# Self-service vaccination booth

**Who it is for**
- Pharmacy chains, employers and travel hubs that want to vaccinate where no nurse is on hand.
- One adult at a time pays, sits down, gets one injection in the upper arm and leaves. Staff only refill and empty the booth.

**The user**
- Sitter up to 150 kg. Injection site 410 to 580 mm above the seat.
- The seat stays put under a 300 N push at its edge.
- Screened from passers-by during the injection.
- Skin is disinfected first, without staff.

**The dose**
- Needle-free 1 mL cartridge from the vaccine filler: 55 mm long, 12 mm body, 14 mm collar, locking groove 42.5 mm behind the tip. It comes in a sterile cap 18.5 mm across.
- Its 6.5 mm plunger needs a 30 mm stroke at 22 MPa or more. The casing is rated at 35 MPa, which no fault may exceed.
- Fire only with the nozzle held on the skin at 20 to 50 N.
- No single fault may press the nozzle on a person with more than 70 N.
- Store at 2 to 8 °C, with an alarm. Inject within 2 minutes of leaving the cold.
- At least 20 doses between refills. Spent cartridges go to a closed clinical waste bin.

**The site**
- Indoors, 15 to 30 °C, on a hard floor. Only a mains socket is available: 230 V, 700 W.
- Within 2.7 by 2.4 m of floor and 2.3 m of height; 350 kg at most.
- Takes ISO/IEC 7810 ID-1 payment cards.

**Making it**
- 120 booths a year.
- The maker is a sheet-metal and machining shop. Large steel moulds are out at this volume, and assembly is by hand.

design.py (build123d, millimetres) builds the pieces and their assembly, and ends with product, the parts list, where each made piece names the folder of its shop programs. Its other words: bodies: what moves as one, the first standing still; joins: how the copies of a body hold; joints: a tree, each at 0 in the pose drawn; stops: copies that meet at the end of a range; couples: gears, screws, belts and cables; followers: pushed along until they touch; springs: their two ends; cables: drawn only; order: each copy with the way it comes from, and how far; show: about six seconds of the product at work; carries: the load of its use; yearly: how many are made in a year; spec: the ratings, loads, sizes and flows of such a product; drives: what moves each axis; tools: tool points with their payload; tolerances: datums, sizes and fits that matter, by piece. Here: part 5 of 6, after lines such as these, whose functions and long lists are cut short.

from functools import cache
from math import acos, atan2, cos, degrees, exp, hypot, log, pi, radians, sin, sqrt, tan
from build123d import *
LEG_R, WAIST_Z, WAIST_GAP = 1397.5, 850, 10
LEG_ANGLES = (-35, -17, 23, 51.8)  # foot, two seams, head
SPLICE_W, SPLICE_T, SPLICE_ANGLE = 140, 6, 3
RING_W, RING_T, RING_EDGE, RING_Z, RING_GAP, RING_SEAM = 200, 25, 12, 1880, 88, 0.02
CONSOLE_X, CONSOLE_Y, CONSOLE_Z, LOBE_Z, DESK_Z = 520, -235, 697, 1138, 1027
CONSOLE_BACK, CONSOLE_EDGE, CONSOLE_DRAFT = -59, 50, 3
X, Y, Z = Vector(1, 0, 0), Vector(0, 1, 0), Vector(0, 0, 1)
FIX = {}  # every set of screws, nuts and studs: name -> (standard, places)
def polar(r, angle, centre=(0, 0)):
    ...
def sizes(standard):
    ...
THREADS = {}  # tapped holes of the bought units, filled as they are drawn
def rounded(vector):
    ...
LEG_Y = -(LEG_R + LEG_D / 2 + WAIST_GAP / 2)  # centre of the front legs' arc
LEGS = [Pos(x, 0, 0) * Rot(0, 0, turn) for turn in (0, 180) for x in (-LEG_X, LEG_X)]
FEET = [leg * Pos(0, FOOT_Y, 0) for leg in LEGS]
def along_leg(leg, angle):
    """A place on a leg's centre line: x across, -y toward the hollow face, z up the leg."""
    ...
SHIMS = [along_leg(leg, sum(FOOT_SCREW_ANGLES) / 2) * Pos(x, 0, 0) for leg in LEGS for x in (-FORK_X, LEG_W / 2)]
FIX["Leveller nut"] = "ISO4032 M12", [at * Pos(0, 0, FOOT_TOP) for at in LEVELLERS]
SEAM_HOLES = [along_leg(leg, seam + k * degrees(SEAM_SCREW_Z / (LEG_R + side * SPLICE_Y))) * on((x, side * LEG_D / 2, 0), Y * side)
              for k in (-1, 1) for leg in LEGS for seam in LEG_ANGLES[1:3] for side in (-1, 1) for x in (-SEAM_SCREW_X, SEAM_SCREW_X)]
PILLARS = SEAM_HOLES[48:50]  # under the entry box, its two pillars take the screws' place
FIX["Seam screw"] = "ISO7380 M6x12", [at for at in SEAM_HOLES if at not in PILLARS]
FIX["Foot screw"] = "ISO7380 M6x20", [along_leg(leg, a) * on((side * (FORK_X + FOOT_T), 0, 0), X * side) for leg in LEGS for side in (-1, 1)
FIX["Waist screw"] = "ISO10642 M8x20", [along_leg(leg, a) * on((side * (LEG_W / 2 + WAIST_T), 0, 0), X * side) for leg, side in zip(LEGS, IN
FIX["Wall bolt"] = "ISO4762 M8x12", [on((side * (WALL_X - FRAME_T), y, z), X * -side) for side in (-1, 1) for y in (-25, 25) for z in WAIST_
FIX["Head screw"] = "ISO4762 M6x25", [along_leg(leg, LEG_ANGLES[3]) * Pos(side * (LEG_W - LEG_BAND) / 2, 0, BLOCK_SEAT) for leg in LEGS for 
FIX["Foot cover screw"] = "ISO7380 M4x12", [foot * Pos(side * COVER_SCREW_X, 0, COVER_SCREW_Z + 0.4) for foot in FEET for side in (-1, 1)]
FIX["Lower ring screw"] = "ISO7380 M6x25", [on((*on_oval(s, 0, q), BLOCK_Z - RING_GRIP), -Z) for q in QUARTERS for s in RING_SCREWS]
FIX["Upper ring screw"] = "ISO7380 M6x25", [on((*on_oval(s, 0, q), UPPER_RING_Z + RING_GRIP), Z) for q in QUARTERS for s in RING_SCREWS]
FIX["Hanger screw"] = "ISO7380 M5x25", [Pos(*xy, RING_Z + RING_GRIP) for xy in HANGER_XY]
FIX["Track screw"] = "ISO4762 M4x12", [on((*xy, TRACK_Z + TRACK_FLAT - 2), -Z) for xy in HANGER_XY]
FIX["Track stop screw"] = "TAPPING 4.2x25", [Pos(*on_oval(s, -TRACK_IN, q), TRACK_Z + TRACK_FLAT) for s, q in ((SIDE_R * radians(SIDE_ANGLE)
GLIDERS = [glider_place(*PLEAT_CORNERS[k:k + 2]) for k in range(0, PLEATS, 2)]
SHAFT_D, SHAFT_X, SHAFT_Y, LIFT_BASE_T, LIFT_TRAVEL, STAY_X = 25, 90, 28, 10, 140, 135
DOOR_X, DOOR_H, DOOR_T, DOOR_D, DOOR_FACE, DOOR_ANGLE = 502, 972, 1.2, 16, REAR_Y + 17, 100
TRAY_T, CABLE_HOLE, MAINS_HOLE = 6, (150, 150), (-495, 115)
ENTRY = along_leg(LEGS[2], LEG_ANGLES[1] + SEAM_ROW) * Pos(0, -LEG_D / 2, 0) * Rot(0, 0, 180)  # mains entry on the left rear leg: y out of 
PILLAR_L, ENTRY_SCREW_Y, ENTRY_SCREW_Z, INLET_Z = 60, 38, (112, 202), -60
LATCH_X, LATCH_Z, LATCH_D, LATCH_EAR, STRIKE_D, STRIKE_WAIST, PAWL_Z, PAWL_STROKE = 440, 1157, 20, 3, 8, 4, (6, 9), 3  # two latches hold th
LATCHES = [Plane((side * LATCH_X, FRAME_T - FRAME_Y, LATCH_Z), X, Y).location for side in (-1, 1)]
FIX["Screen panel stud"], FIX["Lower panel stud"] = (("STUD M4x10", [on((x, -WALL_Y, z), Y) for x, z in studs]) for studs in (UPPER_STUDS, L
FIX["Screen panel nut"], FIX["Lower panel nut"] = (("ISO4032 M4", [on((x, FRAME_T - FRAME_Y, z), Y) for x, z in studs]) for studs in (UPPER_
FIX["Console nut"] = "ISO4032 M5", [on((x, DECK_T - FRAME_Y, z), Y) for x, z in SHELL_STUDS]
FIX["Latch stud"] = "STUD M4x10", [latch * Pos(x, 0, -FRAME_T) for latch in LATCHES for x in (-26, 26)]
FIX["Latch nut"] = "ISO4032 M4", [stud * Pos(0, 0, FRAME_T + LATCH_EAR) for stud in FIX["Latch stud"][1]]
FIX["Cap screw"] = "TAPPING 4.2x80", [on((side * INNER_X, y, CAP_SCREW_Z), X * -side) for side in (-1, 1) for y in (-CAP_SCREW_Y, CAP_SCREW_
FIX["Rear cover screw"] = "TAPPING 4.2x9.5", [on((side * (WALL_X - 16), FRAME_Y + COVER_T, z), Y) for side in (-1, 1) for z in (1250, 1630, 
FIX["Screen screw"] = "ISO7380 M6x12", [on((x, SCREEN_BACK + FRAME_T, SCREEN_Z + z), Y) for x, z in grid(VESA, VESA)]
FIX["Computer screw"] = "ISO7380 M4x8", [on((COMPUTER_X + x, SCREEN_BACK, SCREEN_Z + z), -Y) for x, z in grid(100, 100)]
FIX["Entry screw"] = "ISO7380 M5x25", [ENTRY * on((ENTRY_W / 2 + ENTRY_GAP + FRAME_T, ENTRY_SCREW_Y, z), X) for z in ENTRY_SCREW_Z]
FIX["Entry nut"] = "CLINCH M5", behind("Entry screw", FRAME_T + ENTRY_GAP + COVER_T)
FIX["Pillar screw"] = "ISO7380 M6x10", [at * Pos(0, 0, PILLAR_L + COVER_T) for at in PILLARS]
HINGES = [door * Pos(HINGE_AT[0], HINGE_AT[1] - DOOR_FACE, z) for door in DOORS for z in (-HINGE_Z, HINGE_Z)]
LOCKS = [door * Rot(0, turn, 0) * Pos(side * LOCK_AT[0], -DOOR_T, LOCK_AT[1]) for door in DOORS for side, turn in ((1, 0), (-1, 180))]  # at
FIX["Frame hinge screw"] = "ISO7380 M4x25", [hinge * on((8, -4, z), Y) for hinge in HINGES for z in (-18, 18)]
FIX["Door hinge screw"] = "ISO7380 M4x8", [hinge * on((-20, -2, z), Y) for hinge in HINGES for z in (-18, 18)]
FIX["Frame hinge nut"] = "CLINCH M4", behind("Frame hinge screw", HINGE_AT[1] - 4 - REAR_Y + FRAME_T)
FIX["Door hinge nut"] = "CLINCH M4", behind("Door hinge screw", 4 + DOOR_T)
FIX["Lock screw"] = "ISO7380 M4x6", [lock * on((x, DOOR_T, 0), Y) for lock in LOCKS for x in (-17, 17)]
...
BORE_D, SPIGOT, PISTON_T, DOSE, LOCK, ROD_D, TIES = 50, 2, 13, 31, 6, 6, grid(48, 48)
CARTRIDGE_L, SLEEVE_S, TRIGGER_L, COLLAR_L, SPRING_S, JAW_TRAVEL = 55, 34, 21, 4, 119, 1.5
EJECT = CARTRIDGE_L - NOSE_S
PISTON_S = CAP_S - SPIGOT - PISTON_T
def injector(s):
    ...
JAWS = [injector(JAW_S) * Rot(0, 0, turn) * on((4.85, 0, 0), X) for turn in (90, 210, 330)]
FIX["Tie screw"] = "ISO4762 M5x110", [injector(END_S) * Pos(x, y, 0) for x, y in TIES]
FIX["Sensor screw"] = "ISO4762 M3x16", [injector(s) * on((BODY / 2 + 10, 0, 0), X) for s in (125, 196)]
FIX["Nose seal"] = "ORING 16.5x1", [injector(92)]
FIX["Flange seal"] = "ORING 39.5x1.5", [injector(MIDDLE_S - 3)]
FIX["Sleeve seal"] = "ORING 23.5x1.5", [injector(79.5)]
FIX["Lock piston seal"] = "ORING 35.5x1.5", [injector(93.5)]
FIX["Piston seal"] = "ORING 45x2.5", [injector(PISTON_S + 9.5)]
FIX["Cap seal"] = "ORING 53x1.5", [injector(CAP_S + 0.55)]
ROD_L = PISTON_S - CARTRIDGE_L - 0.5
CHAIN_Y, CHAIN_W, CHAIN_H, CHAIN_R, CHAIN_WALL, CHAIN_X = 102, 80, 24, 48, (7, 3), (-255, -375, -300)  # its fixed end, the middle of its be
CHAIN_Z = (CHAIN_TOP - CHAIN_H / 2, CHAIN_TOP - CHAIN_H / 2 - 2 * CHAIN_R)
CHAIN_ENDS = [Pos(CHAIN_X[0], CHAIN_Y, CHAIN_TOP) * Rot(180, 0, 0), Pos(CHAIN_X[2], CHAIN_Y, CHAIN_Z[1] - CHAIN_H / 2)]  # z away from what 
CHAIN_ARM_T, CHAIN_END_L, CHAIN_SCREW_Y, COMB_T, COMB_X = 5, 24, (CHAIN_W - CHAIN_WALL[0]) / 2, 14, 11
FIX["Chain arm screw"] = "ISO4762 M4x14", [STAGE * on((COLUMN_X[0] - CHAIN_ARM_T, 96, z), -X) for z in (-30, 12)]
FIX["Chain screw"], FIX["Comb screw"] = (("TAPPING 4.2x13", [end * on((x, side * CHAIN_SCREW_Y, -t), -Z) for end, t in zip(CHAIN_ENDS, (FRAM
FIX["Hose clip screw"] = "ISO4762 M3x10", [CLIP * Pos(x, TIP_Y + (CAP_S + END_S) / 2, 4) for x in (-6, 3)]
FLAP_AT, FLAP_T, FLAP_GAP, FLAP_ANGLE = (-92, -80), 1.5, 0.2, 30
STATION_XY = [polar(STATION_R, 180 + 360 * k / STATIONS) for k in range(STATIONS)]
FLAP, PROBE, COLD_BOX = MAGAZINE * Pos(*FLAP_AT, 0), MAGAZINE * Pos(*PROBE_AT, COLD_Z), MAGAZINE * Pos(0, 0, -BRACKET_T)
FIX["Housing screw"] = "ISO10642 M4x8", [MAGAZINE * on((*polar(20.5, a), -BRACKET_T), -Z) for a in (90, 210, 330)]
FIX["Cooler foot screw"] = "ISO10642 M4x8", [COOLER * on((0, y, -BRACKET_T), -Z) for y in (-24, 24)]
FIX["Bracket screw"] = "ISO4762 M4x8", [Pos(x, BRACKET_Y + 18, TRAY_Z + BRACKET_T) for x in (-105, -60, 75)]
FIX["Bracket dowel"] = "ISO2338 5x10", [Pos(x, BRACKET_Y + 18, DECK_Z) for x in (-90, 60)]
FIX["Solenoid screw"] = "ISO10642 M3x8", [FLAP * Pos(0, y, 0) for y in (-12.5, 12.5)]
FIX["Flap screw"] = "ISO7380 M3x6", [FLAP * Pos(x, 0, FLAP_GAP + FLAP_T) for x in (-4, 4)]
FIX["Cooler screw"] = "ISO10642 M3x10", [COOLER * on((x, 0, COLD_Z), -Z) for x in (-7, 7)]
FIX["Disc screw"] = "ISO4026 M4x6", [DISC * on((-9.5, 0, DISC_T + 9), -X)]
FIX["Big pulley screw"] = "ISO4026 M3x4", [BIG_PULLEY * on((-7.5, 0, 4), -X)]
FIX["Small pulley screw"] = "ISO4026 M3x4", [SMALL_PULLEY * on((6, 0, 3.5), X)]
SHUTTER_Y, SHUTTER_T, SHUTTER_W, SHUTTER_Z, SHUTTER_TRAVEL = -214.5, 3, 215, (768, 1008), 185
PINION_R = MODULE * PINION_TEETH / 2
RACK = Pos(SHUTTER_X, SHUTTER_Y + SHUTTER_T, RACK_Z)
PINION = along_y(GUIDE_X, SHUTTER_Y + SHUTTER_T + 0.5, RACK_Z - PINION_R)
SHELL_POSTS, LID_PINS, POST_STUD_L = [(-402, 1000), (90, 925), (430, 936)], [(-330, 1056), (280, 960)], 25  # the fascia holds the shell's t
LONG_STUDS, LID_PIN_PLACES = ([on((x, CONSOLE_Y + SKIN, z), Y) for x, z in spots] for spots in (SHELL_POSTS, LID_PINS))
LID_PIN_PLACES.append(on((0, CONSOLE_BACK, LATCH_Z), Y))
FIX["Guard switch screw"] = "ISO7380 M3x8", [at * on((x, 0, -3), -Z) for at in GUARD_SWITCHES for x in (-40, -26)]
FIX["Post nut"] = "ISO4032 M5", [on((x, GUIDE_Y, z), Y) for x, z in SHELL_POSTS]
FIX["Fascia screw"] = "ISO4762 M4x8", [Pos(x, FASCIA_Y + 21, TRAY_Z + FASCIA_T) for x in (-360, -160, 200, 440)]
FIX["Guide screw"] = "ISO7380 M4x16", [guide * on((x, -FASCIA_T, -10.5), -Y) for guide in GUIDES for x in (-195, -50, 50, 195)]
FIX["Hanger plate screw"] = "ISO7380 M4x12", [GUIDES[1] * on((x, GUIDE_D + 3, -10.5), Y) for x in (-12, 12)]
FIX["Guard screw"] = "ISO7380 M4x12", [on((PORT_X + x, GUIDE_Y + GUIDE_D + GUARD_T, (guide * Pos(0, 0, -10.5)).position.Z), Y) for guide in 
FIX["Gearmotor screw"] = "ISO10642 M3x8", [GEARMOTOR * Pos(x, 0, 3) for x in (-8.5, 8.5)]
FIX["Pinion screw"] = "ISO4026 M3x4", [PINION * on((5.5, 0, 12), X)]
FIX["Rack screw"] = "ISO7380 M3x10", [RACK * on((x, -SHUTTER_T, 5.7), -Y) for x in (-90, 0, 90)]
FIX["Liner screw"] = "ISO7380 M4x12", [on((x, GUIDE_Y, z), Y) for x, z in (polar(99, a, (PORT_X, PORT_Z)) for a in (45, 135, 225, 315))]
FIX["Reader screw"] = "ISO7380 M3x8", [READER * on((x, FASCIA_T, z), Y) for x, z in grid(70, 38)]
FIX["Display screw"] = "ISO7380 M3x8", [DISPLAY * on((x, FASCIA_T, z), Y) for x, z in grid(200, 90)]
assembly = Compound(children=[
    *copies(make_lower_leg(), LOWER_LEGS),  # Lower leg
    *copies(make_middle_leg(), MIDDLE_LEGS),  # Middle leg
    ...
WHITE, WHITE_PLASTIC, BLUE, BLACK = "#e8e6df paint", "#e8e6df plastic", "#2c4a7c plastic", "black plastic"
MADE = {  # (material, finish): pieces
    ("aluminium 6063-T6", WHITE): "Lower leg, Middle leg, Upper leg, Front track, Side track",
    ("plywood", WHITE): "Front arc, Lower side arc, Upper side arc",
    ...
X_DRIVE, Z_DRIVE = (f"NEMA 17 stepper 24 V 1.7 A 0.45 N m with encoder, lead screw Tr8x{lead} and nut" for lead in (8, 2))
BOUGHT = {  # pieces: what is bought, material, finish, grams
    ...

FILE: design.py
    "Spacer": ("spacer sleeve 5.3 x 10 x 15", "aluminium", "aluminium", 2),
    "Cap spacer": ("spacer sleeve 4.5 x 8 x 62.5", "aluminium", "aluminium", 6),
    "Entry pillar": ("hexagon pillar M6 x 60, male and female", "steel", "zinc steel", 38),
    "Mains grommet": ("strain relief bush for a 16 mm hole and a 6 mm cord", "rubber", "black rubber", 2),
    "Small grommet": ("rubber grommet for a 20 mm hole", "rubber", "black rubber", 1),
    "Lift grommet": ("rubber grommet for a 14 mm hole", "rubber", "black rubber", 1),
    "Partition grommet": ("rubber grommet for a 30 mm hole", "rubber", "black rubber", 2),
    "Probe grommet": ("rubber grommet for an 8 mm hole and a 3 mm lead", "rubber", "black rubber", 1),
    "Deck grommet": ("rubber grommet for a 50 mm hole", "rubber", "black rubber", 4),
    "Stop button": ("emergency stop button 22 mm, head 30, 2 NC, 24 V 3 A", "PA6", "red plastic", 50),
    "Seat button": ("flush push button 22 mm, hold to run, 2 NO, 24 V 3 A", "PA6", BLUE, 35),
    "Lid latch, Latch pawl": ("push-to-close solenoid latch 24 V 6 W, locked without power, 300 N, with hand release", "zinc", "zinc steel", None),
    "Lid strike": ("bonding fastener with latch pin 8 x 18 and 20 mm head", "stainless steel", "stainless steel", 8),
    "Guard switch": ("inductive safety switch 24 V, two outputs, 8 mm", "PBT", "yellow plastic", 25),
    "Safety bumper": ("safety edge 80 x 40 x 35, 8k2, trips at 30 N", "rubber", "black rubber", 70),
    "Compressor": ("oil-free compressor 24 V 120 W, 8 bar, with pressure switch", "aluminium", "black paint", 2600),
    "Receiver": ("air receiver 2 L, 16 bar, with foot, safety valve and drain", "steel", "grey paint", 1900),
    "Regulator": ("filter regulator G1/4, locked at 5 bar, with gauge and a second outlet", "aluminium", "grey paint", 240),
    "Relief valve": ("sealed safety relief valve G1/4, 5.5 bar, 1500 L/min at 6 bar", "brass", "brass", 55),
    "Doser": ("disinfectant bottle 1 L with dosing pump 24 V 5 W", "HDPE", WHITE_PLASTIC, 1250),
    "Sharps bin, Bin flap": ("clinical waste bin 9 L with fixed lid and spring-closed flap, 4 N mm", "PP", "yellow plastic", None),
    "Din rail": ("top-hat rail 35 x 7.5 x 440", "steel", "zinc steel", 140),
    "Motion supply": ("rail power supply 230 V to 24 V 20 A 480 W, IP20", "aluminium", "aluminium", 1500),
    "Logic supply": ("rail power supply 230 V to 12 V 16 A 192 W, IP20, with four fused outputs", "aluminium", "aluminium", 650),
    "Servo drive": ("servo drive 24 V 10 A with analogue force input and two-channel safe torque off", "PC", "dark grey plastic", 350),
    "Force transmitter": ("two-channel load cell transmitter 24 V 3 W, 2 to 10 V, with broken-lead watch and four limit relays", "PA6", "grey plastic", 150),
    "Logger": ("vaccine temperature logger 12 V 1 W with battery, USB and alarm contact", "PC", WHITE_PLASTIC, 90),
    "Probe": ("Pt1000 temperature probe 6 x 45 with collar", "stainless steel", "stainless steel", 12),
    "Safety relay": ("configurable safety relay 24 V 6 W, two channels, 26 inputs, timers, four 6 A relay outputs", "PA6", "yellow plastic", 350),
    "Output module": ("expansion module of the safety relay 24 V 3 W, 8 inputs, four two-channel 6 A relay outputs", "PA6", "yellow plastic", 190),
    "Signal module": ("expansion module of the safety relay 24 V 2 W, eight dry signal contacts", "PA6", "yellow plastic", 140),
    "Contactor": ("contactor 25 A, coil 24 V 3 W", "PA6", "grey plastic", 260),
    "Breaker": ("circuit breaker 230 V C6, IP20", "PA6", WHITE_PLASTIC, 110),
    "Terminal block": ("finger-safe rail terminals 5 x 4 mm2, 32 A, IP20", "PA6", "grey plastic", 50),
    "Fuse block": ("rail fuse terminals 24 V: T6.3A, T6.3A, T10A, T2A", "PA6", "grey plastic", 70),
    "Bonded stud": ("bonding fastener M5 x 12 with 20 mm head", "stainless steel", "stainless steel", 4),
    "Long stud": ("bonding fastener M5 x 25 with 15 mm head", "stainless steel", "stainless steel", 5),
    "Lid pin": ("bonding fastener with plain pin 5 x 25 and 15 mm head", "stainless steel", "stainless steel", 5),
    "Post spacer": ("spacer sleeve 5.3 x 10 x 10", "aluminium", "aluminium", 2),
    "Seat rail, Seat block": ("wide linear guide MGW15, 330 long, tapped from below, two blocks of 9.2 kN", "steel", "steel", None),
    "Seat bolt, Bolt pin": ("spring-applied solenoid bolt 24 V 12 W, hardened pin 12, stroke 12, with two switches that prove it in", "steel", "blackened steel", None),
    "Slide plunger, Plunger pin": ("spring index plunger with flange and knob, hardened pin 8, stroke 10, 10 to 25 N", "steel", "blackened steel", None),
    "Seat damper": ("elastomer profile damper 22 x 19 on an M6 stud, 11 J over 9 mm", "rubber", "black rubber", 9),
    "Flap solenoid, Flap armature": ("rotary solenoid 24 V 4 W, 30 degrees, 0.02 N m, spring return", "steel", "zinc steel", None),
    "Drag chain": ("drag chain 66 x 18 inside, radius 48: an end bracket with half of the 14 links", "PA6", BLACK, 145),
    "Bearing spacer": ("bearing spacer 8.1 x 12 x 10", "steel", "steel", 5),
    "Trigger magnet": ("neodymium ring magnet 13.5 x 8.5 x 4", "steel", "chrome", 3),
    "Lock magnet": ("neodymium ring magnet 36 x 30.1 x 2", "steel", "chrome", 5),
    "Piston magnet": ("rubber-bonded piston magnet 49 x 43 x 4", "rubber", "black rubber", 6),
    "Cartridge cap": ("the cartridge's sterile cap, as it comes from the filler", "TPE", BLUE, 1),
    "Swivel bush": ("flanged bronze bush 40 x 44 x 20", "bronze", "bronze", 55),
    "Lift block": ("self-aligning linear ball bearing block 25 mm, 6.7 kN", "aluminium", "aluminium", 600),
    "Actuator, Actuator rod": ("linear actuator 24 V 75 W, 2500 N, 10 mm/s, stroke 140, with worm, Hall sensor and end switches", "aluminium", "grey paint", None),
    "X rail, X block": ("linear guide MGN15, 400 long, two blocks", "steel", "steel", None),
    "Z rail, Z block": ("linear guide MGN12, 120 long", "steel", "steel", None),
    "Y rail, Y block": ("linear guide MGN12, 225 long", "steel", "steel", None),
    "X motor, X screw, X nut": (X_DRIVE, "steel", "blackened steel", None),
    "Z motor, Z screw, Z nut": (Z_DRIVE, "steel", "blackened steel", None),
    "Magazine motor, Magazine rotor": ("NEMA 17 stepper 24 V 1.7 A 0.45 N m with multiturn absolute encoder, SSI", "steel", "blackened steel", None),
    "Ball screw, Ball nut": ("ball screw 12 x 5, 260 long, with flanged nut", "steel", "steel", None),
    "Servo, Servo rotor": ("servo motor 24 V 50 W 0.16 N m with encoder", "aluminium", "black paint", None),
    "Gearmotor, Gearmotor shaft": ("self-locking worm gear motor 24 V 5 W, 100 rpm, 0.3 N m, with encoder", "steel", "steel", None),
    "Load cell": ("ring load cell 500 N, two 5 V bridges", "stainless steel", "stainless steel", 95),
    "Y pulley": ("GT2 pulley 30 teeth, bore 6", "aluminium", "aluminium", 10),
    "Clutch hub, Clutch pulley": ("GT2 pulley 30 teeth on a permanent-magnet slip clutch, bore 6, sealed at 0.05 N m", "aluminium", "aluminium", None),
    "Big pulley": ("GT2 pulley 80 teeth, bore 8", "aluminium", "aluminium", 55),
    "Small pulley": ("GT2 pulley 16 teeth, bore 5", "aluminium", "aluminium", 4),
    "Y belt": ("GT2 toothed belt 160 x 6", "rubber", "black rubber", 2),
    "Magazine belt": ("GT2 toothed belt 320 x 6", "rubber", "black rubber", 3),
    "Camera": ("infrared depth camera with its own light, USB 5 V 2 W", "aluminium", "aluminium", 60),
    "Spray nozzle": ("spray nozzle block", "stainless steel", "stainless steel", 14),
    "Home switch": ("inductive home sensor 24 V NPN, 6 mm on all metals", "PBT", BLACK, 8),
    "Sensor block": ("triple magnetic position sensor 24 V NPN", "PBT", BLACK, 40),
    "Valves": ("valve island, four 3/2 solenoid valves 24 V 2 W, 8 bar, 400 L/min, with window pressure switch", "aluminium", "aluminium", 540),
    "Cartridge": ("prefilled needle-free cartridge 1 mL, 35 MPa, in a stainless sleeve", "PC", "clear", 16),
    "Rod bush": ("sintered bronze bush 6 x 8 x 6", "bronze", "bronze", 1),
    "Lock fitting": ("push-in fitting M5 for 4 mm tube", "brass", "chrome", 5),
    "Firing fitting": ("push-in fitting M10 x 1 for 8 mm tube", "brass", "chrome", 18),
    "Cooler": ("thermoelectric cooler 12 V 40 W with sink, fan, probe and thermostat", "aluminium", "aluminium", 280),
}


def male(d, pitch, start, end):
    return [{"male": True, "d": d, "pitch": pitch, "from": [0, 0, start], "to": [0, 0, end]}]


def female(d, pitch, start, end):
    return [{"male": False, "d": d, "pitch": pitch, "from": [0, 0, start], "to": [0, 0, end]}]

THREADS.update({"Leveller": male(12, 1.75, 5, 36), "Bonded stud": male(5, 0.8, 1, 13), "Long stud": male(5, 0.8, 1, POST_STUD_L + 1),
                "Entry pillar": male(6, 1, 0, -12) + female(6, 1, PILLAR_L, PILLAR_L - 12), "Relief valve": male(13.16, 1.337, 0, -10), "Lock fitting": male(5, 0.8, 0, -4),
                "Firing fitting": male(10, 1, 0, -7), "Ball screw": male(8, 1, BEARING_Y[1] - 1, BEARING_Y[1] + 4.5),
                "Regulator": male(13.16, 1.337, 0, -10) + [{"male": False, "d": 13.16, "pitch": 1.337, "from": list(RELIEF_AT), "to": rounded(Vector(RELIEF_AT) + X * 12)}],
                "Seat damper": male(6, 1, 0, -DAMPER_STUD), "Piston rod": male(4, 0.7, ROD_L + 1.5, ROD_L + 7), "Piston": female(4, 0.7, 0, 8.5)})
THREADS.setdefault("Receiver", []).extend(female(13.16, 1.337, 305, 293))

PIECES = {name: {"folder": name.lower().replace(" ", "_"), "material": material, "finish": finish} for (material, finish), names in MADE.items() for name in names.split(", ")}
for names, (unit, material, finish, grams) in BOUGHT.items():
    PIECES.update({name: {"bought": unit, "material": material, "finish": finish} | ({"grams": grams} if grams else {}) for name in names.split(", ")})
PIECES.update({name: {"bought": standard} for name, (standard, _) in FIX.items()})
PIECES.update({name: {"bought": "BEARING 608"} for name in ("Inner ring", "Outer ring")})
for name, grams in {"Actuator": 1500, "Actuator rod": 260, "X rail": 240, "X block": 90, "Z rail": 78, "Z block": 54, "Y rail": 146, "Y block": 54, "X motor": 320, "X screw": 210, "X nut": 12, "Z motor": 320, "Z screw": 140,
                    "Z nut": 12, "Magazine motor": 320, "Magazine rotor": 110, "Ball screw": 200, "Ball nut": 100, "Servo": 300, "Servo rotor": 70, "Gearmotor": 150, "Gearmotor shaft": 6,
                    "Seat rail": 950, "Seat block": 150, "Seat bolt": 220, "Bolt pin": 55, "Slide plunger": 110, "Plunger pin": 60, "Lid latch": 90, "Latch pawl": 3,
                    "Clutch hub": 45, "Clutch pulley": 35, "Flap solenoid": 90, "Flap armature": 25, "Sharps bin": 410, "Bin flap": 10}.items():
    PIECES[name]["grams"] = grams
for name, threads in THREADS.items():
    PIECES[name]["threads"] = threads


def some(name, *numbers):
    return [f"{name}-{k}" for k in numbers]


def first(count, name):
    return some(name, *range(1, count + 1))


def every(names):
    """All screws of each set that is named; one copy of any other piece."""
    return [copy for name in names.split(", ") for copy in first(len(FIX[name][1]) if name in FIX else 1, name)]


def point(place, x=0, y=0, z=0):
    return rounded((place * Pos(x, y, z)).position)


def way(place, direction=Z):
    return rounded((place * Pos(direction)).position - place.position)


# ---------------------------------------------------------------- what moves as one
BODIES = {
    "frame": [],
    "lift": every("Post, Beam, Hub, Beam guard, Safety bumper, Lift block screw, Actuator rod, Friction ring, Lift grommet, Seat bolt, Bolt screw, Beam cover, Beam cover screw") + first(2, "Swivel bush")
    + first(2, "Cross plate") + first(4, "Lift block") + first(2, "Post lug") + ["Actuator bolt-2", "Actuator nut-2"],
    "turntable": every("Spindle, Saddle, Hub cap, Hub cap screw, Stop pin, Seat block screw") + first(2, "Seat block") + first(4, "Seat damper"),
    "swivel bolt": ["Bolt pin-1"],
    "seat": every("Seat keel, Seat pan, Seat rim, Seat shell, Seat bolster, Seat cushion, Shell screw, Seat rail, Seat rail screw, Slide plunger, Plunger screw")
    + first(2, "Seat arm") + first(2, "Keel end") + first(2, "Rim plug"),
    "plunger": ["Plunger pin-1"],
    "x screw": ["X screw-1", "Inner ring-1"],
    "carriage": every("Carriage, X block screw, X nut block, X nut block screw, X nut, Column, Column screw, Z rail screw, Bridge, Bridge screw, Z motor") + first(2, "X block")
    + first(2, "Z rail") + some("Lead nut screw", 1, 2) + some("Motor screw", 5, 6, 7, 8) + ["Home switch-2"] + some("Switch screw", 1, 2)
    + every("Column dowel, Bridge dowel, Chain arm, Chain arm screw") + some("Rail pin", 3, 4) + ["Drag chain-2", "Cable comb-2"] + some("Comb screw", 3, 4) + some("Chain screw", 3, 4),
    "z screw": ["Z screw-1"],
    "slide": every("Slide plate, Z block screw, Z nut block, Z nut block screw, Z nut, Y rail, Y rail screw, Bearing block, Bearing block screw, Servo, Servo screw, Y belt, "
                   "Camera, Camera screw, Spray nozzle, Spray screw") + first(2, "Z block") + some("Lead nut screw", 3, 4) + some("Outer ring", 2, 3) + ["Home switch-3"] + some("Switch screw", 3, 4)
    + every("Bearing block dowel, Y stop pin") + some("Rail pin", 5, 6),
    "ball screw": every("Ball screw, Ball screw nut, Bearing spacer, Y pulley") + some("Inner ring", 2, 3) + ["Y pulley screw-1"],
    "servo rotor": every("Servo rotor, Clutch hub, Clutch pulley") + ["Y pulley screw-2"],  # the clutch slips only at an overload
    "injector": every("Y block, Y block screw, Brace, Platform, Platform screw, Nut lug, Nut lug screw, Load cell, Cell screw, Ball nut, Ball nut screw, Injector screw, Nose, Nose seal, "
                      "Flange seal, Trigger spring, Front block, Middle block, Rod bush, Return spring, Barrel, End cap, Cap seal, Tie screw, Firing fitting, Sensor block, Sensor screw, Hose clip, Hose clip screw")
    + first(2, "Lock fitting"),
    **{f"jaw {k}": some("Jaw", k) for k in (1, 2, 3)},
    "cartridge": ["Cartridge-1"],
    "trigger": every("Trigger sleeve, Trigger magnet"),
    "lock sleeve": every("Lock sleeve, Sleeve seal, Lock piston seal, Lock magnet"),
    "piston": every("Piston, Piston rod, Piston seal, Piston magnet"),
    "magazine": every("Magazine shaft, Magazine disc, Disc screw, Big pulley, Big pulley screw") + some("Inner ring", 4, 5) + first(STATIONS, "Cartridge")[1:] + first(STATIONS, "Cartridge cap"),
    "flap": every("Flap, Flap armature, Flap screw"),
    "bin flap": ["Bin flap-1"],
    "magazine rotor": every("Magazine rotor, Small pulley, Small pulley screw"),
    "shutter": every("Shutter, Shutter flag, Rack, Rack screw"),
    "pinion": every("Pinion, Pinion screw, Gearmotor shaft"),
    "lid": ["Console lid-1"] + first(2, "Lid strike") + first(3, "Lid pin"),
    **{f"pawl {k}": some("Latch pawl", k) for k in (1, 2)},
}
for k, side in enumerate(("right", "left")):
    BODIES[f"{side} door"] = ([f"{name}-{k + 1}" for name in ("Door", "Fan")] + some("Door hinge", 2 * k + 1, 2 * k + 2) + some("Lock body", 2 * k + 1, 2 * k + 2) + first(8, "Lock screw")[4 * k:4 * k + 4]
                              + first(8, "Door hinge screw")[4 * k:4 * k + 4] + first(8, "Fan screw")[4 * k:4 * k + 4] + first(8, "Door hinge nut")[4 * k:4 * k + 4] + [f"Earth stud-{k + 5}", f"Earth nut-{k + 5}"])
    BODIES |= {f"{side} cam {n}": [f"Lock cam-{2 * k + n}"] for n in (1, 2)}


def joined(kind, base, others):
    return [[other, base, kind] for other in others]


# The carcass, the feet, the lift's carriage and the seat's frame are MIG welded, then powder coated; the seats of the earth studs and of the entry box's pillars, which earth that leg, are masked.
# Every screw and nut on the seat, the lift, the stage, the injector, the magazine, the shutter and the compressor, and the piston rod's thread, is set with thread lock.
JOINS = [
    *[join for side in ("Left side-1", "Right side-1") for join in joined("weld", side, every("Floor, Deck, Shelf, Mid rail, Screen bracket, Header"))],
    *joined("weld", "Floor-1", every("Lift base, Bin cradle")), *joined("weld", "Lift base-1", first(2, "Lug")),
    *[join for stay in first(2, "Lift stay") for join in joined("weld", stay, every("Floor, Deck"))], ["Desk bracket-1", "Deck-1", "weld"],
    *[[f"Foot cheek-{k + 1}", f"Foot plate-{k // 2 + 1}", "weld"] for k in range(8)], *[[f"Foot rib-{k}", f"Foot plate-{k}", "weld"] for k in range(1, 5)],
    *joined("weld", "Post-1", ["Beam-1", *first(2, "Cross plate"), *first(2, "Post lug")]), ["Hub-1", "Beam-1", "weld"], ["Spindle-1", "Saddle-1", "weld"],
    *[join for arm in first(2, "Seat arm") for join in joined("weld", arm, every("Seat keel, Seat pan, Seat rim"))], *joined("weld", "Seat keel-1", ["Seat pan-1", *first(2, "Keel end")]),
    *[[f"Leg strip-{k}", f"{section} leg-{k}", "glue"] for k in range(1, 5) for section in ("Lower", "Middle", "Upper")],
    *joined("glue", "Screen panel-1", first(4, "Screen rib")), ["Gap seal-1", "Deck-1", "glue"],
    *joined("glue", "Console shell-1", first(4, "Bonded stud") + first(3, "Long stud")), *joined("glue", "Console lid-1", first(2, "Lid strike") + first(3, "Lid pin")),
    *joined("glue", "Post-1", every("Beam guard, Safety bumper")), ["Trigger magnet-1", "Trigger sleeve-1", "press"], ["Lock magnet-1", "Lock sleeve-1", "glue"], ["Shutter flag-1", "Shutter-1", "glue"],
    ["Seat bolster-1", "Seat shell-1", "glue"], ["Seat cushion-1", "Seat pan-1", "glue"], ["Friction ring-1", "Hub-1", "glue"],
    ["Cold pad-1", "Magazine bracket-1", "glue"], *joined("glue", "Cold plate-1", every("Cold drum, Probe")),  # drum and probe with heat-conducting epoxy
    *joined("press", "Screen panel-1", every("Screen panel stud")), *joined("press", "Lower panel-1", every("Lower panel stud")),
    *joined("press", "Mid rail-1", every("Latch stud")), *joined("press", "Partition-1", every("Partition nut")),
    *joined("press", "Electronics plate-1", every("Standoff")), *joined("press", "Deck-1", every("Tray nut, Plate nut")), *joined("press", "Entry box-1", every("Entry nut")),
    *[[f"Earth stud-{k + 1}", sheet, "press"] for k, sheet in enumerate(every("Electronics plate, Entry box, Right side, Left side") + first(2, "Door"))],
    *[[f"{hinge} hinge nut-{k + 1}", sheets[k // 4], "press"] for hinge, sheets in (("Frame", every("Right side, Left side")), ("Door", first(2, "Door"))) for k in range(8)],
    *joined("glue", "Seat rim-1", first(2, "Rim plug")), *joined("press", "Hub-1", first(2, "Swivel bush")), ["Stop pin-1", "Saddle-1", "press"],
    *joined("press", "Tray-1", every("Mount dowel, Bracket dowel") + some("Rail pin", 1, 2)), *joined("press", "Column-1", every("Column dowel, Bridge dowel") + some("Rail pin", 3, 4)),
    *joined("press", "Slide plate-1", every("Bearing block dowel, Y stop pin") + some("Rail pin", 5, 6)),
    ["Port ring-1", "Port liner-1", "snap"], ["Cold box-1", "Cold pad-1", "press"], ["Cold plug-1", "Cold box-1", "press"], ["Rod bush-1", "Middle block-1", "press"],
    ["Outer ring-1", "Motor mount-2", "glue"], *joined("press", "Bearing block-1", some("Outer ring", 2, 3)), *joined("press", "Bearing housing-1", some("Outer ring", 4, 5)),
    ["Inner ring-1", "X screw-1", "glue"], *joined("press", "Magazine shaft-1", some("Inner ring", 4, 5)),
    *joined("snap", "Magazine disc-1", first(STATIONS, "Cartridge cap")),
    *[[f"Cartridge-{k}", f"Cartridge cap-{k}", "press"] for k in range(2, STATIONS + 1)],
    *joined("snap", "Din rail-1", every(", ".join(DIN_UNITS))), ["Mains inlet-1", "Entry box-1", "snap"],
    *joined("snap", "Fascia-1", every("Stop button, Seat button")),
    ["Mains grommet-1", "Left side-1", "snap"], ["Mains grommet-2", "Entry box-1", "snap"], *joined("snap", "Deck-1", every("Deck grommet, Small grommet")),
    ["Lift grommet-1", "Post-1", "snap"], *joined("snap", "Partition-1", first(2, "Partition grommet")), ["Probe grommet-1", "Magazine bracket-1", "snap"],
    *joined("sew", "Curtain-1", first(len(GLIDERS), "Glider")),  # the gliders hook into its sewn heading tape
    *[[f"Glider-{k + 1}", "Side track-1" if at.position.Y > 0 else "Front track-1", "snap"] for k, at in enumerate(GLIDERS)],
    ["Sharps bin-1", "Bin cradle-1", "rests"],
]


def joint(name, kind, base, moves, place, axis, span=None, **more):
    return {"name": name, "type": kind, "on": base, "moves": moves, "at": point(place), "axis": rounded(axis)} | ({"range": list(span)} if span else {}) | more


SWIVEL_RANGE = (SIDE_ON, SIDE_ON + 180)
JAWS_OPEN = {f"jaw {k}": JAW_TRAVEL for k in (1, 2, 3)}
JOINTS = [
    joint("seat lift", "slide", "frame", "lift", ACTUATOR, Z, (-LIFT_TRAVEL, 0)),
    joint("seat swivel", "hinge", "lift", "turntable", SWIVEL, Z, SWIVEL_RANGE, holds_by=["Friction ring-1", "Saddle-1"]),
    joint("seat slide", "slide", "turntable", "seat", SEAT_BLOCKS[0], Vector(way(SEAT, -Y)), (0, SEAT_SLIDE), after={"plunger": PLUNGER_STROKE}, holds_by=["Plunger pin-1", "Saddle-1"]),
    joint("plunger", "slide", "seat", "plunger", PLUNGER, way(PLUNGER), (0, PLUNGER_STROKE), holds_by=["Plunger pin-1", "Slide plunger-1"]),
    joint("swivel bolt", "slide", "lift", "swivel bolt", BOLT, way(BOLT, X), BOLT_STROKE, after={"seat swivel": SIDE_ON}),
    joint("traverse", "slide", "frame", "carriage", X_BLOCKS[0], X, TRAVERSE),
    joint("x screw", "hinge", "frame", "x screw", X_MOTOR, X),
    joint("trim", "slide", "carriage", "slide", Z_BLOCKS[0], Z, (-TRIM, TRIM)),
    joint("z screw", "hinge", "carriage", "z screw", Z_MOTOR, Z),
    joint("approach", "slide", "slide", "injector", Y_BLOCK, -Y, (0, APPROACH), after={"shutter": SHUTTER_TRAVEL}),
    joint("ball screw", "hinge", "slide", "ball screw", Y_BEARINGS[0], -Y),
    joint("servo rotor", "hinge", "slide", "servo rotor", SERVO, -Y),
    joint("jaw lock", "slide", "injector", "lock sleeve", injector(FRONT_S), Y, (0, LOCK)),
    *[joint(name, "slide", "injector", name, at, way(at), (0, JAW_TRAVEL), after={"jaw lock": LOCK}, holds_by="load") for name, at in zip(JAWS_OPEN, JAWS)],  # the cartridge's ramps push them out
    joint("eject", "slide", "injector", "cartridge", injector(NOSE_S), -Y, (0, EJECT), after={"jaw lock": LOCK} | JAWS_OPEN, comes_out=True),
    joint("trigger", "slide", "injector", "trigger", injector(CARTRIDGE_L), -Y, (0, EJECT)),
    joint("dose", "slide", "injector", "piston", injector(PISTON_S), -Y, (0, DOSE)),
    joint("magazine", "hinge", "frame", "magazine", MAGAZINE, Y),
    joint("magazine rotor", "hinge", "frame", "magazine rotor", MAGAZINE_MOTOR, Y),
    joint("flap", "hinge", "frame", "flap", FLAP, Y, (0, FLAP_ANGLE)),
    joint("bin flap", "hinge", "frame", "bin flap", BIN_FLAP, X, (0, BIN_FLAP_ANGLE), holds_by="load"),  # the falling cartridge pushes it open
    joint("shutter", "slide", "frame", "shutter", RACK, X, (0, SHUTTER_TRAVEL)),
    joint("pinion", "hinge", "frame", "pinion", PINION, Y),
    *[joint(f"lid latch {k}", "slide", "frame", f"pawl {k}", at, X, (0, PAWL_STROKE)) for k, at in enumerate(LATCHES, 1)],
    joint("lid", "slide", "frame", "lid", LID_PIN_PLACES[2], -Y, (0, CONSOLE_BACK - CONSOLE_Y), after={f"lid latch {k}": PAWL_STROKE for k in (1, 2)}, comes_out=True, holds_by=["Latch pawl-1", "Lid strike-1"]),
]
for k, side in enumerate(("right", "left")):
    JOINTS += [joint(f"{side} door", "hinge", "frame", f"{side} door", HINGES[2 * k], Z * (2 * k - 1), (0, DOOR_ANGLE), after={f"{side} lock {n}": 90 for n in (1, 2)}, holds_by="hand"),
               *[joint(f"{side} lock {n}", "hinge", f"{side} door", f"{side} cam {n}", LOCKS[2 * k + n - 1], Y, holds_by=some("Lock cam", 2 * k + n) + some("Lock body", 2 * k + n)) for n in (1, 2)]]


def drive(name, fixed, moving, rated, peak, speed, copy=1):
    return {"joint": name, "by": some(fixed, copy) + some(moving, copy), "rated": rated, "peak": peak, "speed": speed}


DRIVES = [
    drive("seat lift", "Actuator", "Actuator rod", 2500, 2500, 10),  # 1730 N with a sitter of 150 kg
    drive("swivel bolt", "Seat bolt", "Bolt pin", 5, 10, 120),
    *[drive(f"lid latch {k}", "Lid latch", "Latch pawl", 5, 10, 100, k) for k in (1, 2)],
    drive("traverse", "X motor", "X screw", 100, 140, 100),
    drive("trim", "Z motor", "Z screw", 150, 300, 30),
    drive("approach", "Servo", "Servo rotor", 50, 57, 50),  # what the slip clutch passes; the load cell sets the push on the skin to 35 N
    drive("jaw lock", "Front block", "Lock sleeve", 250, 300, 60),
    drive("dose", "Barrel", "Piston", 865, 915, 150),  # 982 N at 5 bar, less spring and seal: 26 to 27.6 MPa of the cartridge's 35, 1 mL in 0.2 s
    drive("magazine", "Magazine motor", "Magazine rotor", 1.2, 2, 30),
    drive("flap", "Flap solenoid", "Flap armature", 0.02, 0.03, 300),
    drive("shutter", "Gearmotor", "Gearmotor shaft", 20, 20, 100),  # its bridge limits the current, so that it can't hurt a finger
]
COUPLES = [
    {"follows": "x screw", "drive": "traverse", "ratio": -360 / 8, "between": ["X screw-1", "X nut-1"], "unit": True},
    {"follows": "z screw", "drive": "trim", "ratio": -360 / 2, "between": ["Z screw-1", "Z nut-1"], "unit": True},
    {"follows": "ball screw", "drive": "approach", "ratio": -360 / 5, "between": ["Ball screw-1", "Ball nut-1"], "unit": True},
    {"follows": "servo rotor", "drive": "ball screw", "between": ["Clutch pulley-1", "Y pulley-1"], "belt": "Y belt-1"},
    {"follows": "magazine rotor", "drive": "magazine", "between": ["Small pulley-1", "Big pulley-1"], "belt": "Magazine belt-1"},
    {"follows": "pinion", "drive": "shutter", "ratio": degrees(1 / PINION_R), "between": ["Pinion-1", "Rack-1"]},
]
STOPS = [
    *[{"joint": "seat swivel", "at": end, "between": ["Hub-1", "Stop pin-1"]} for end in SWIVEL_RANGE],
    {"joint": "seat slide", "at": 0, "between": ["Keel end-1", "Seat damper-1"]}, {"joint": "seat slide", "at": SEAT_SLIDE, "between": ["Keel end-2", "Seat damper-3"]},
    {"joint": "approach", "at": APPROACH, "between": ["Y block-1", "Y stop pin-1"]},
    *[{"joint": f"{side} door", "at": DOOR_ANGLE, "between": [f"Door hinge-{n}", f"Frame hinge-{n}"]} for side, n in (("right", 1), ("left", 3))],
    {"joint": "jaw lock", "at": LOCK, "between": ["Lock sleeve-1", "Nose-1"]},
    *[{"joint": f"jaw {k}", "at": JAW_TRAVEL, "between": [f"Jaw-{k}", "Lock sleeve-1"]} for k in (1, 2, 3)], {"joint": "trigger", "at": EJECT, "between": ["Trigger sleeve-1", "Nose-1"]},
    {"joint": "dose", "at": 0, "between": ["Piston-1", "End cap-1"]}, {"joint": "dose", "at": DOSE, "between": ["Piston-1", "Middle block-1"]},
]


# ---------------------------------------------------------------- order of assembly
def put(names, direction=None, travel=0, **more):
    names = every(names) if isinstance(names, str) else names
    return {"put": names} | ({"from": rounded(direction), "travel": travel} if travel else {}) | more


def moved(names, *moves):
    """Pieces that come by several straight moves, given from their place outward."""
    return put(names, path=[rounded(Vector(move)) for move in moves])


def screw(name, *numbers, back=1, more=0, then=None):
    """Drives the screws or nuts of a set, or some of them, each along its axis; in a tight place they come by a further move."""
    standard, places = FIX[name]
    ways = {}
    for k in numbers or range(1, len(places) + 1):
        ways.setdefault(tuple(way(places[k - 1], Z * back)), []).append(k)
    travel = (sizes(standard)[2] or 12) + 2 + more
    return [moved(some(name, *ks), Vector(axis) * travel, then) if then else put(some(name, *ks), Vector(axis), travel) for axis, ks in ways.items()]


def group(name, *steps):
    return {"group": name, "steps": list(steps)}


def along(place, direction):
    return Vector(way(place, direction))

def seam_screws(start):
    """Four screws on one side of a seam; two may be the entry box's pillars."""
    holes = SEAM_HOLES[start:start + 4]
    pillars = [put(first(2, "Entry pillar"), along(PILLARS[0], Z), 14)] if PILLARS[0] in holes else []
    return screw("Seam screw", *[k + 1 for k, at in enumerate(FIX["Seam screw"][1]) if at in holes]) + pillars


def leg_steps(k):
    """One leg on its foot; the sections slide onto the splice plates along their arc."""
    centre, across, n = point(LEGS[k], 0, LEG_Y, WAIST_Z), way(LEGS[k], X), k + 1
    steps = [put(some("Lower leg", n))]
    for seam, section in enumerate(("Middle leg", "Upper leg")):
        at, plate, hole = along_leg(LEGS[k], LEG_ANGLES[seam + 1]), 4 * k + 2 * seam + 1, 8 * k + 4 * seam
        steps += [moved([f"Splice plate-{plate + j}"], along(at, Y) * (10 - 20 * j), along(at, Z) * 60) for j in (0, 1)]
        steps += seam_screws(hole)
        steps += [put(some(section, n), along(at, Z), 20, turn={"at": centre, "axis": across, "angle": SPLICE_ANGLE})]
        steps += seam_screws(hole + 32)
    foot = group(f"foot {n}", put(some("Foot plate", n)), put(some("Foot cheek", 2 * n - 1, 2 * n), Z, 20), put(some("Foot rib", n), Z, 20),
                 put(some("Leveller", 2 * n - 1, 2 * n), -Z, 40), *screw("Leveller nut", 2 * n - 1, 2 * n, more=10))
    return [group(f"leg {n}", *steps, put(some("Leg strip", n), along(LEGS[k], -Y), 100), foot, put([f"@foot {n}"], -Z, 150),
                  put(some("Foot shim", 2 * n - 1, 2 * n), along(SHIMS[2 * k], Z), 100), *screw("Foot screw", *range(4 * k + 1, 4 * k + 5)))]


def pair_steps(side, legs):
    """Two legs are screwed to their waist plate, and this to the wall."""
    out, n = X * side, (side + 3) // 2
    steps = [step for k in legs for step in (*leg_steps(k), put([f"@leg {k + 1}"], out, 30), *screw("Waist screw", *range(3 * k + 1, 3 * k + 4)))]
    return [group(f"legs {n}", put(some("Waist plate", n)), *steps), put([f"@legs {n}"], out, 100), *screw("Wall bolt", *range(4 * n - 3, 4 * n + 1), more=50)]


def lock_steps(n, *further):
    return [moved([f"Lock body-{n}", f"Lock cam-{n}"], Y * -20, *further), *screw("Lock screw", 2 * n - 1, 2 * n)]


def door_steps(k):
    """The second lock is fitted to the hung door, from the side."""
    n, up = k + 1, Z * (1 - 2 * k)
    steps = [put(some("Door", n)), *screw("Door hinge nut", *range(4 * k + 1, 4 * k + 5)), *screw("Earth stud", n + 4, back=-1), *screw("Earth nut", n + 4), put(some("Fan", n), -Y, 40), *screw("Fan screw", *range(4 * k + 1, 4 * k + 5)),
             *lock_steps(2 * n - 1)]
    hinges = [put([f"Frame hinge-{j}", f"Door hinge-{j}"], Y, 30) for j in (2 * n - 1, 2 * n)]
    return [group(f"door {n}", *steps, *hinges, *screw("Door hinge screw", *range(4 * k + 1, 4 * k + 5))), moved([f"@door {n}"], up * -14, Y * 80),
            *screw("Frame hinge screw", *range(4 * k + 1, 4 * k + 5)), *lock_steps(2 * n, up * 30, X * (240 * k - 120), Y * 100)]


def bearing(n, direction, travel=20):
    return put([f"Inner ring-{n}", f"Outer ring-{n}"], direction, travel)


INJECTOR_STEPS = group(
    "injector", put("Nose"), put("Nose seal", -Y, 70), put("Flange seal", Y, 10), put("Cartridge", -Y, 40),
    *[put([f"Jaw-{k + 1}"], along(at, Z), 10) for k, at in enumerate(JAWS)],
    group("sleeve", put("Lock sleeve"), put("Sleeve seal", -Y, 50), put("Lock piston seal", Y, 10), put("Lock magnet", Y, 10)), put(["@sleeve"], -Y, 110),
    put("Front block", -Y, 120), group("trigger", put("Trigger sleeve"), put("Trigger magnet", Y, 10)), put(["@trigger"], Y, 62), put("Trigger spring", Y, 40),
    group("middle", put("Middle block"), put("Rod bush", -Y, 12)), put(["@middle"], Y, 20), put("Return spring", Y, 25), put("Barrel", Y, 60),
    group("piston", put("Piston"), put("Piston seal", Y, 10), put("Piston magnet", -Y, 10), put("Piston rod", -Y, 10)), put(["@piston"], Y, 140),
    group("cap", put("End cap"), put("Cap seal", -Y, 10), put("Firing fitting", Y, 10)), put(["@cap"], Y, 10), *screw("Tie screw"),
    put(first(2, "Lock fitting"), Z, 10), put("Sensor block", X, 20), *screw("Sensor screw"), put("Hose clip", Z, 10), *screw("Hose clip screw"))
Y_STEPS = group(
    "slide", put("Slide plate"), *screw("Rail pin", 5, 6), *screw("Y stop pin"), put("Y rail, Y block", X, 20), *screw("Y rail screw"), put(["Home switch-3"], X, 15), *screw("Switch screw", 3, 4),
    put("Camera", -X, 20), *screw("Camera screw"), put("Spray nozzle", X, 20), *screw("Spray screw"))
Y_DRIVE_STEPS = [
    put("Brace", X, 20), *screw("Y block screw"), put("Platform", -Z, 20), *screw("Platform screw"),
    group("y drive", group("ball nut", put("Ball screw, Ball nut"), put("Load cell", -Y, 170), *screw("Ball nut screw"), put("Nut lug", -Y, 160), *screw("Cell screw")), put(["@ball nut"]),
          group("bearing block", put("Bearing block"), bearing(2, -Y), put("Bearing spacer", Y, 20), bearing(3, Y)), put(["@bearing block"], Y, 50), *screw("Ball screw nut"),
          put(["Y pulley-1"], Y, 20), *screw("Y pulley screw", 1), put("Servo, Servo rotor", -Y, 40), put("Clutch hub, Clutch pulley", Y, 20), *screw("Y pulley screw", 2),
          put("Y belt", in_place="wound"), *screw("Servo screw")),
    put(["@y drive"], Z, 80), *screw("Bearing block dowel"), *screw("Bearing block screw"), *screw("Nut lug screw")]
COLUMN_STEPS = group(
    "column", put("Column"), put(["Home switch-2"], -X, 15), *screw("Switch screw", 1, 2), *screw("Rail pin", 3, 4), *[put([f"Z rail-{n}", f"Z block-{n}"], X, 20) for n in (1, 2)], *screw("Z rail screw"),
    group("z drive", put("Bridge"), put("Z motor, Z screw, Z nut", Z, 130), *screw("Motor screw", 5, 6, 7, 8), put("Z nut block", -Z, 70), *screw("Lead nut screw", 3, 4)),
    put(["@z drive"], Z, 130), *screw("Bridge dowel"), *screw("Bridge screw"), Y_STEPS, put(["@slide"], X, 30), *screw("Z block screw"), *screw("Z nut block screw"), *Y_DRIVE_STEPS,
    INJECTOR_STEPS, put(["@injector"], X, 80), *screw("Injector screw"),
    group("chain arm", put("Chain arm"), put(["Drag chain-2", "Cable comb-2"], Z, 10), *screw("Chain screw", 3, 4), *screw("Comb screw", 3, 4)), put(["@chain arm"], -X, 20), *screw("Chain arm screw"))
# The magazine's front bearing is pressed onto the bare shaft by its inner ring, and into the housing by its outer ring; the rear one by both rings at once, with the shaft's collar on the anvil.
MAGAZINE_STEPS = group(
    "magazine", put("Magazine bracket"),
    group("housing", put("Bearing housing"), group("shaft", put("Magazine shaft"), bearing(4, Y, 45)), put(["@shaft"], -Y, 45), bearing(5, Y, 25)), put(["@housing"], Y, 75), *screw("Housing screw"),
    put("Cooler", Y, 20), *screw("Cooler foot screw"), put("Cold pad", -Y, 70), put("Cold plate", -Y, 70), *screw("Cooler screw"),
    put("Probe grommet", Y, 10), put("Probe", -Y, 20), put("Big pulley", Y, 20), *screw("Big pulley screw"),
    group("disc", put("Magazine disc"), *[put(some("Cartridge cap", k + 1), along(MAGAZINE, Vector(xy) / STATION_R), 15) for k, xy in enumerate(STATION_XY)], put(first(STATIONS, "Cartridge")[1:], Y, 20)),
    put(["@disc"], -Y, 80), *screw("Disc screw", more=100), put("Cold drum", -Y, 80), put("Cold box", -Y, 90),
    put("Flap solenoid, Flap armature", -Y, 20), *screw("Solenoid screw"), put("Flap", Y, 10), *screw("Flap screw"), put("Cold plug", Z, 30))
FASCIA_STEPS = group(
    "fascia", put("Fascia"), put("Port liner", -Y, 20), *screw("Liner screw"), put("Stop button, Seat button", -Y, 50),
    put("Card reader", -Y, 90), *screw("Reader screw"), put("Display", -Y, 20), *screw("Display screw"))
SHUTTER_STEPS = [
    put(["Shutter guide-1"], -X, 550), *screw("Guide screw", 1, 2, 3, 4), group("shutter", put("Shutter"), put("Shutter flag", Y, 10), put("Rack", Y, 20), *screw("Rack screw")), put(["@shutter"], Z, 260),
    group("shutter drive", put("Motor hanger"), put("Gearmotor, Gearmotor shaft", Y, 30), *screw("Gearmotor screw"), put("Pinion", -Y, 20), *screw("Pinion screw")),
    put(["Shutter guide-2"], Z, 30), *screw("Guide screw", 5, 6, 7, 8), put(["@shutter drive"], Y, 15), *screw("Hanger plate screw"),
    put("Port guard", Y, 25), *screw("Guard screw"), put(some("Guard switch", 3, 4), Y, 10), *screw("Guard switch screw", 5, 6, 7, 8)]
TRAY_STEPS = group(
    "tray", put("Tray"), *screw("Rail pin", 1, 2), put(["X rail-1", *first(2, "X block")], Z, 20), *screw("X rail screw"), put(["Home switch-1"], Z, 15), *screw("Short switch screw"),
    put("Valves", Z, 20), *screw("Valve screw"), put("Chute", Z, 20), *screw("Chute screw"), put("Drip tray", Z, 20), *screw("Drip tray screw"),
    group("x drive", put(["Motor mount-1"]), put("X motor, X screw, X nut", X, 330), *screw("Motor screw", 1, 2, 3, 4), put("X nut block", -X, 120), *screw("Lead nut screw", 1, 2),
          put("Carriage", -Z, 20), *screw("X nut block screw"), group("steady", put(["Motor mount-2"]), bearing(1, X)), put(["@steady"], -X, 20)),
    put(["@x drive"], Z, 30), *screw("X block screw"), *screw("Mount dowel"), *screw("Mount screw"), COLUMN_STEPS, put(["@column"], Z, 150), *screw("Column dowel"), *screw("Column screw"),
    *screw("Bracket dowel"), MAGAZINE_STEPS, put(["@magazine"], Z, 30), *screw("Bracket screw"),
    group("magazine drive", put(["Motor mount-3"]), put("Magazine motor, Magazine rotor", Y, 30), *screw("Motor screw", 9, 10, 11, 12), put("Small pulley", -Y, 20), *screw("Small pulley screw")),
    put(["@magazine drive"], X, 60), put("Magazine belt", in_place="wound"), *screw("Tension screw"),
    FASCIA_STEPS, put(["@fascia"], -Y, 100), *screw("Fascia screw"), *SHUTTER_STEPS)
ORDER = [
    put("Floor"), put("Lift base, Bin cradle", Z, 20), put(first(2, "Lug") + first(2, "Lift stay"), Z, 20), put("Left side", -X, 60),
    *[put(name, X, 60) for name in ("Deck", "Shelf", "Mid rail", "Screen bracket", "Right side")], put("Header", Z, 200), put("Desk bracket", -Y, 80),
    *screw("Tray nut"), *screw("Plate nut"), *screw("Frame hinge nut"), *screw("Earth stud", 3, 4, back=-1), *screw("Earth nut", 3, 4), *screw("Latch stud", back=-1),
    *[put(names, X * side, 90) for n, side in ((1, -1), (2, 1)) for names in (some("Cap spacer", 2 * n - 1, 2 * n), some("Header cap", n))],
    *screw("Cap screw", more=30, then=Y * 300), put("Mains grommet", X, 10), put("Deck grommet, Small grommet", Z, 10), put(first(2, "Guard switch"), Z, 10), *screw("Guard switch screw", 1, 2, 3, 4, more=25),
    group("lift", put("Post"), put(first(2, "Cross plate") + first(2, "Post lug"), Y, 20), put("Beam", -Y, 20), put("Hub", Z, 60), put(first(4, "Lift block"), Y, 20), *screw("Lift block screw"),
          put(["Swivel bush-1"], -Z, 25), put(["Swivel bush-2"], Z, 25), put("Friction ring", Z, 10), put("Safety bumper", -Z, 20),
          put("Lift grommet", Y, 10)),
    moved(["@lift"], Z * -100, Y * -200), moved(first(2, "Lift shaft"), Z * 500, Y * 6, Z * 520, Y * 200), *screw("Shaft screw"), put("Actuator, Actuator rod", Y, 200), *screw("Actuator bolt"), *screw("Actuator nut"),
    group("lower panel", put("Lower panel"), *screw("Lower panel stud", back=-1)), moved(["@lower panel"], Y * -8.3, along(BEAM, -Y) * 70, Z * 120), *screw("Lower panel nut"), put("Gap seal", -Y, 10),
    put("Beam guard", along(BEAM, -Y), 60),
    *pair_steps(-1, (0, 2)), *pair_steps(1, (1, 3)),
    group("entry", put("Entry box"), put("Mains inlet", along(ENTRY, Y), 40), put(["Mains grommet-2"], -X, 10), *screw("Entry nut"), *screw("Earth stud", 2, back=-1), *screw("Earth nut", 2)),
    put(first(2, "Spacer"), along(ENTRY, Y), 150), put(["@entry"], along(ENTRY, Y), 200), *screw("Pillar screw"), *screw("Entry screw", more=50),
    group("receiver", put("Receiver"), put("Regulator", Z, 15), put("Relief valve", -X, 15)), *[moved(unit, Z * 25, Y * 200) for unit in (["@receiver"], "Compressor", "Doser", "Sharps bin, Bin flap")], *screw("Floor screw"),
    TRAY_STEPS, put(["@tray"], -Y, 260), *screw("Tray screw"),
    group("shell", put("Console shell"), put(first(4, "Bonded stud") + first(3, "Long stud"), Y, 10), put(first(3, "Post spacer"), Y, 30)), put(["@shell"], -Y, 200), *screw("Console nut"), *screw("Post nut"),
    *[put([f"Lid latch-{k}", f"Latch pawl-{k}"], Y, 15) for k in (1, 2)], *screw("Latch nut"),
    group("partition", put("Partition"), *screw("Partition nut"), put(first(2, "Partition grommet"), Y, 10)), moved(["@partition"], Z * -30, X * -30, Y * 200), *screw("Partition screw", 1, 2, 3),
    group("electronics", put("Electronics plate"), *screw("Standoff", back=-1), *screw("Earth stud", 1, back=-1), *screw("Earth nut", 1), put("Din rail", Y, 15), *screw("Rail screw"), *screw("Rail nut"),
          *[put(unit, Y, 15) for unit in DIN_UNITS], put("Motion board", Y, 15), *screw("Board screw")),
    put(["@electronics"], Y, 220), *screw("Plate screw"), *screw("Partition screw", 4, 5, 6), put("Computer", Y, 80), *screw("Computer screw"), put("Screen", -Y, 80), *screw("Screen screw"),
    group("screen panel", put("Screen panel"), *screw("Screen panel stud", back=-1), put(first(4, "Screen rib"), -Y, 10)), put(["@screen panel"], -Y, 20), *screw("Screen panel nut"),
    group("lid", put("Console lid"), put(first(2, "Lid strike") + first(3, "Lid pin"), Y, 10)),
    put(["@lid"], -Y, 200, aside={pawl: [PAWL_STROKE, 0, 0] for pawl in first(2, "Latch pawl")}), put("Port ring", -Y, 20),
    put("Rear cover", Y, 20), *screw("Rear cover screw"), put("Drag chain, Cable comb", -Z, 30), *screw("Chain screw", 1, 2), *screw("Comb screw", 1, 2), *door_steps(0), *door_steps(1),
    group("turntable", put("Saddle"), put("Spindle", -Z, 20), *screw("Stop pin", back=-1), put(["Seat rail-1", *first(2, "Seat block")], Z, 20), *screw("Seat block screw"),
          *[put([f"Seat damper-{k}"], along(at, Z), DAMPER_STUD + 2) for k, at in enumerate(DAMPERS, 1)]),
    put(["@turntable"], Z, 90), put("Hub cap", -Z, 10), *screw("Hub cap screw"),
    moved("Seat bolt, Bolt pin", along(BEAM, Y) * (BOLT_WINDOW[0] + 2 - SPINDLE_D / 2), Z * -50), *screw("Bolt screw"), put("Beam cover", -Z, 10), *screw("Beam cover screw"),
    group("seat", put("Seat keel"), *[put([f"Seat arm-{n}"], along(SEAT, X) * side, 30) for n, side in ((1, 1), (2, -1))], put("Seat pan", Z, 150), put("Seat rim", Z, 100),
          *[put([f"Keel end-{n}"], along(SEAT, Y) * side, 10) for n, side in ((1, -1), (2, 1))], *[put([f"Rim plug-{k + 1}"], along(at, Z), 20) for k, at in enumerate(RIM_PLUGS)]),
    put(["@seat"], Z, 70), *screw("Seat rail screw"), put("Slide plunger, Plunger pin", along(PLUNGER, Z), 20), *screw("Plunger screw"),
    put("Seat shell", along(RIM, -Z), 150), *screw("Shell screw"), put("Seat bolster", along(RIM, -Z), 20), put("Seat cushion", Z, 40),
    *[put(some(name, n), along(FEET[n - 1], X * side), 110) for name, side in (("Right foot cover", 1), ("Left foot cover", -1)) for n in range(1, 5)], *screw("Foot cover screw"),
    put(first(2, "Right ring block") + first(2, "Left ring block"), Z, 60), *screw("Head screw"),
    *[group(f"side arc {n}", put(some("Lower side arc", n)), put(some("Hanger", *hangers), -Z, 15), *screw("Hanger screw", *hangers, more=RING_T)) for n, hangers in ((1, (1, 3, 4, 6)), (2, (2, 5)))],
    put(first(2, "Front arc"), -Z, 15), put(["@side arc 1"], -Z, 15), put(["@side arc 2"], -Z, 15), *screw("Lower ring screw", more=RING_T),
    put(first(4, "Block lid"), Z, 20), put(some("Front arc", 3, 4), Z, 20), put(first(2, "Upper side arc"), Z, 20), *screw("Upper ring screw", more=RING_T),
    put("Front track", -Z, 15), put("Side track", -Z, 15), *screw("Track screw"),
    put(first(len(GLIDERS), "Glider"), -Z, 20), *screw("Track stop screw"), put("Curtain", in_place="tied"),
]

# ---------------------------------------------------------------- cables and tubes
def cable(d, *runs, finish="black rubber"):
    """Each run is a body and the corners on it, which are rounded; from one run to the next the cable hangs in a free loop."""
    through = []
    for body, *corners in runs:
        corners = [Vector(corner) for corner in corners]
        ways = [(b - a).normalized() for a, b in zip(corners, corners[1:])]
        stations = [(corners[0], ways[0])]
        for corner, a, b in zip(corners[1:], ways, ways[1:]):
            lead = 3.5 * d * tan(acos(a.dot(b)) / 2)
            stations += [(corner - a * lead, a), (corner + b * lead, b)]
        through += [[body, rounded(p), rounded(heading)] for p, heading in stations + [(corners[-1], ways[-1])]]
    return {"d": d, "finish": finish, "through": through}


def lead(d, *corners, **more):
    return cable(d, ("frame", *corners), **more)


def plug(name, behind):
    """Leaves a plug of the motion board for a lane behind it."""
    x, y, z = point(BOARD, *PLUGS[name], BOARD_T)
    return (x, y, z), (x, behind, z)


def terminal(name, y, z, dx=0):
    """Leaves the top or the bottom of a unit on the rail for a height z."""
    x, _, middle = point(din_place(name), dx)
    return (x, y, middle + DIN_UNITS[name][2] / 2 * (1 if z > middle else -1)), (x, y, z)


def jumper(a, b, y, z, dx=0):
    return lead(4, *terminal(a, y, z, dx), *terminal(b, y, z)[::-1])


def to_relay(y, z, dx, unit="Safety relay"):
    """Ends on the safety relay, or on one of its modules."""
    return terminal(unit, y, z, dx)[::-1]


def din_x(name, dx=0):
    return point(din_place(name), dx)[0]


def past_partition(n, angle, front):
    """Through one of the partition's grommets toward the rear, at that angle about its middle."""
    x, z = polar(7.5, angle, PARTITION_WAYS[n])
    return (x, front, z), (x, PARTITION_Y + 22, z)


def from_console(d, corners, angle, y, dx, unit="Safety relay"):
    """From the console through the partition to the top of the safety relay or a module."""
    way_in = past_partition(1, angle, corners[-1][1])
    return lead(d, *corners, *way_in, *to_relay(y, way_in[0][2], dx, unit))


def to_wall(d, unit, y, dx, angle, *corners):
    """From the top of a unit on the rail through the partition, and up into the wall."""
    way_out = past_partition(0, angle, corners[0][1])[::-1]
    x, front, z = way_out[1]
    return lead(d, *terminal(unit, y, z, dx), *way_out, (x, front, corners[0][2]), *corners)


def riser(k, below, above):
    """Through the deck's grommet, in one of eight places."""
    x, y = polar(15, 45 * k, CABLE_HOLE)
    return (x, y, below), (x, y, above)


def earth(n, out):
    """A point on the axis of an earth stud."""
    return point(FIX["Earth stud"][1][n - 1], z=out)


def door_earth(n, side):
    """A fine-stranded lead from the carcass's stud to the door's; it hangs in a U beside the hinge, which spreads as the door opens."""
    wall, door = earth(n, 40), earth(n + 2, 30)
    low = min(wall[2], door[2]) - EARTH_DROP
    return cable(3, ("frame", earth(n, 10), wall, (*wall[:2], low)), (f"{side} door", (*door[:2], low), door, earth(n + 2, 10)), finish=EARTH)


def chain_bend(y):
    """Stations round the drag chain's bend."""
    stations = [(polar(CHAIN_R, angle, (CHAIN_X[1], sum(CHAIN_Z) / 2)), polar(1, angle + 90)) for angle in (90, 135, 180, 225)]
    return [["frame", rounded((x, y, z)), rounded((u, 0, w))] for (x, z), (u, w) in stations]


def chain_band(y):
    ends = [[body, point(end, -CHAIN_END_L, y * side, CHAIN_H / 2), [side, 0, 0]] for body, end, side in zip(("frame", "carriage"), CHAIN_ENDS, (-1, 1))]
    return {"d": CHAIN_WALL[0], "finish": BLACK, "through": [ends[0], *chain_bend(CHAIN_Y + y), ends[1]]}
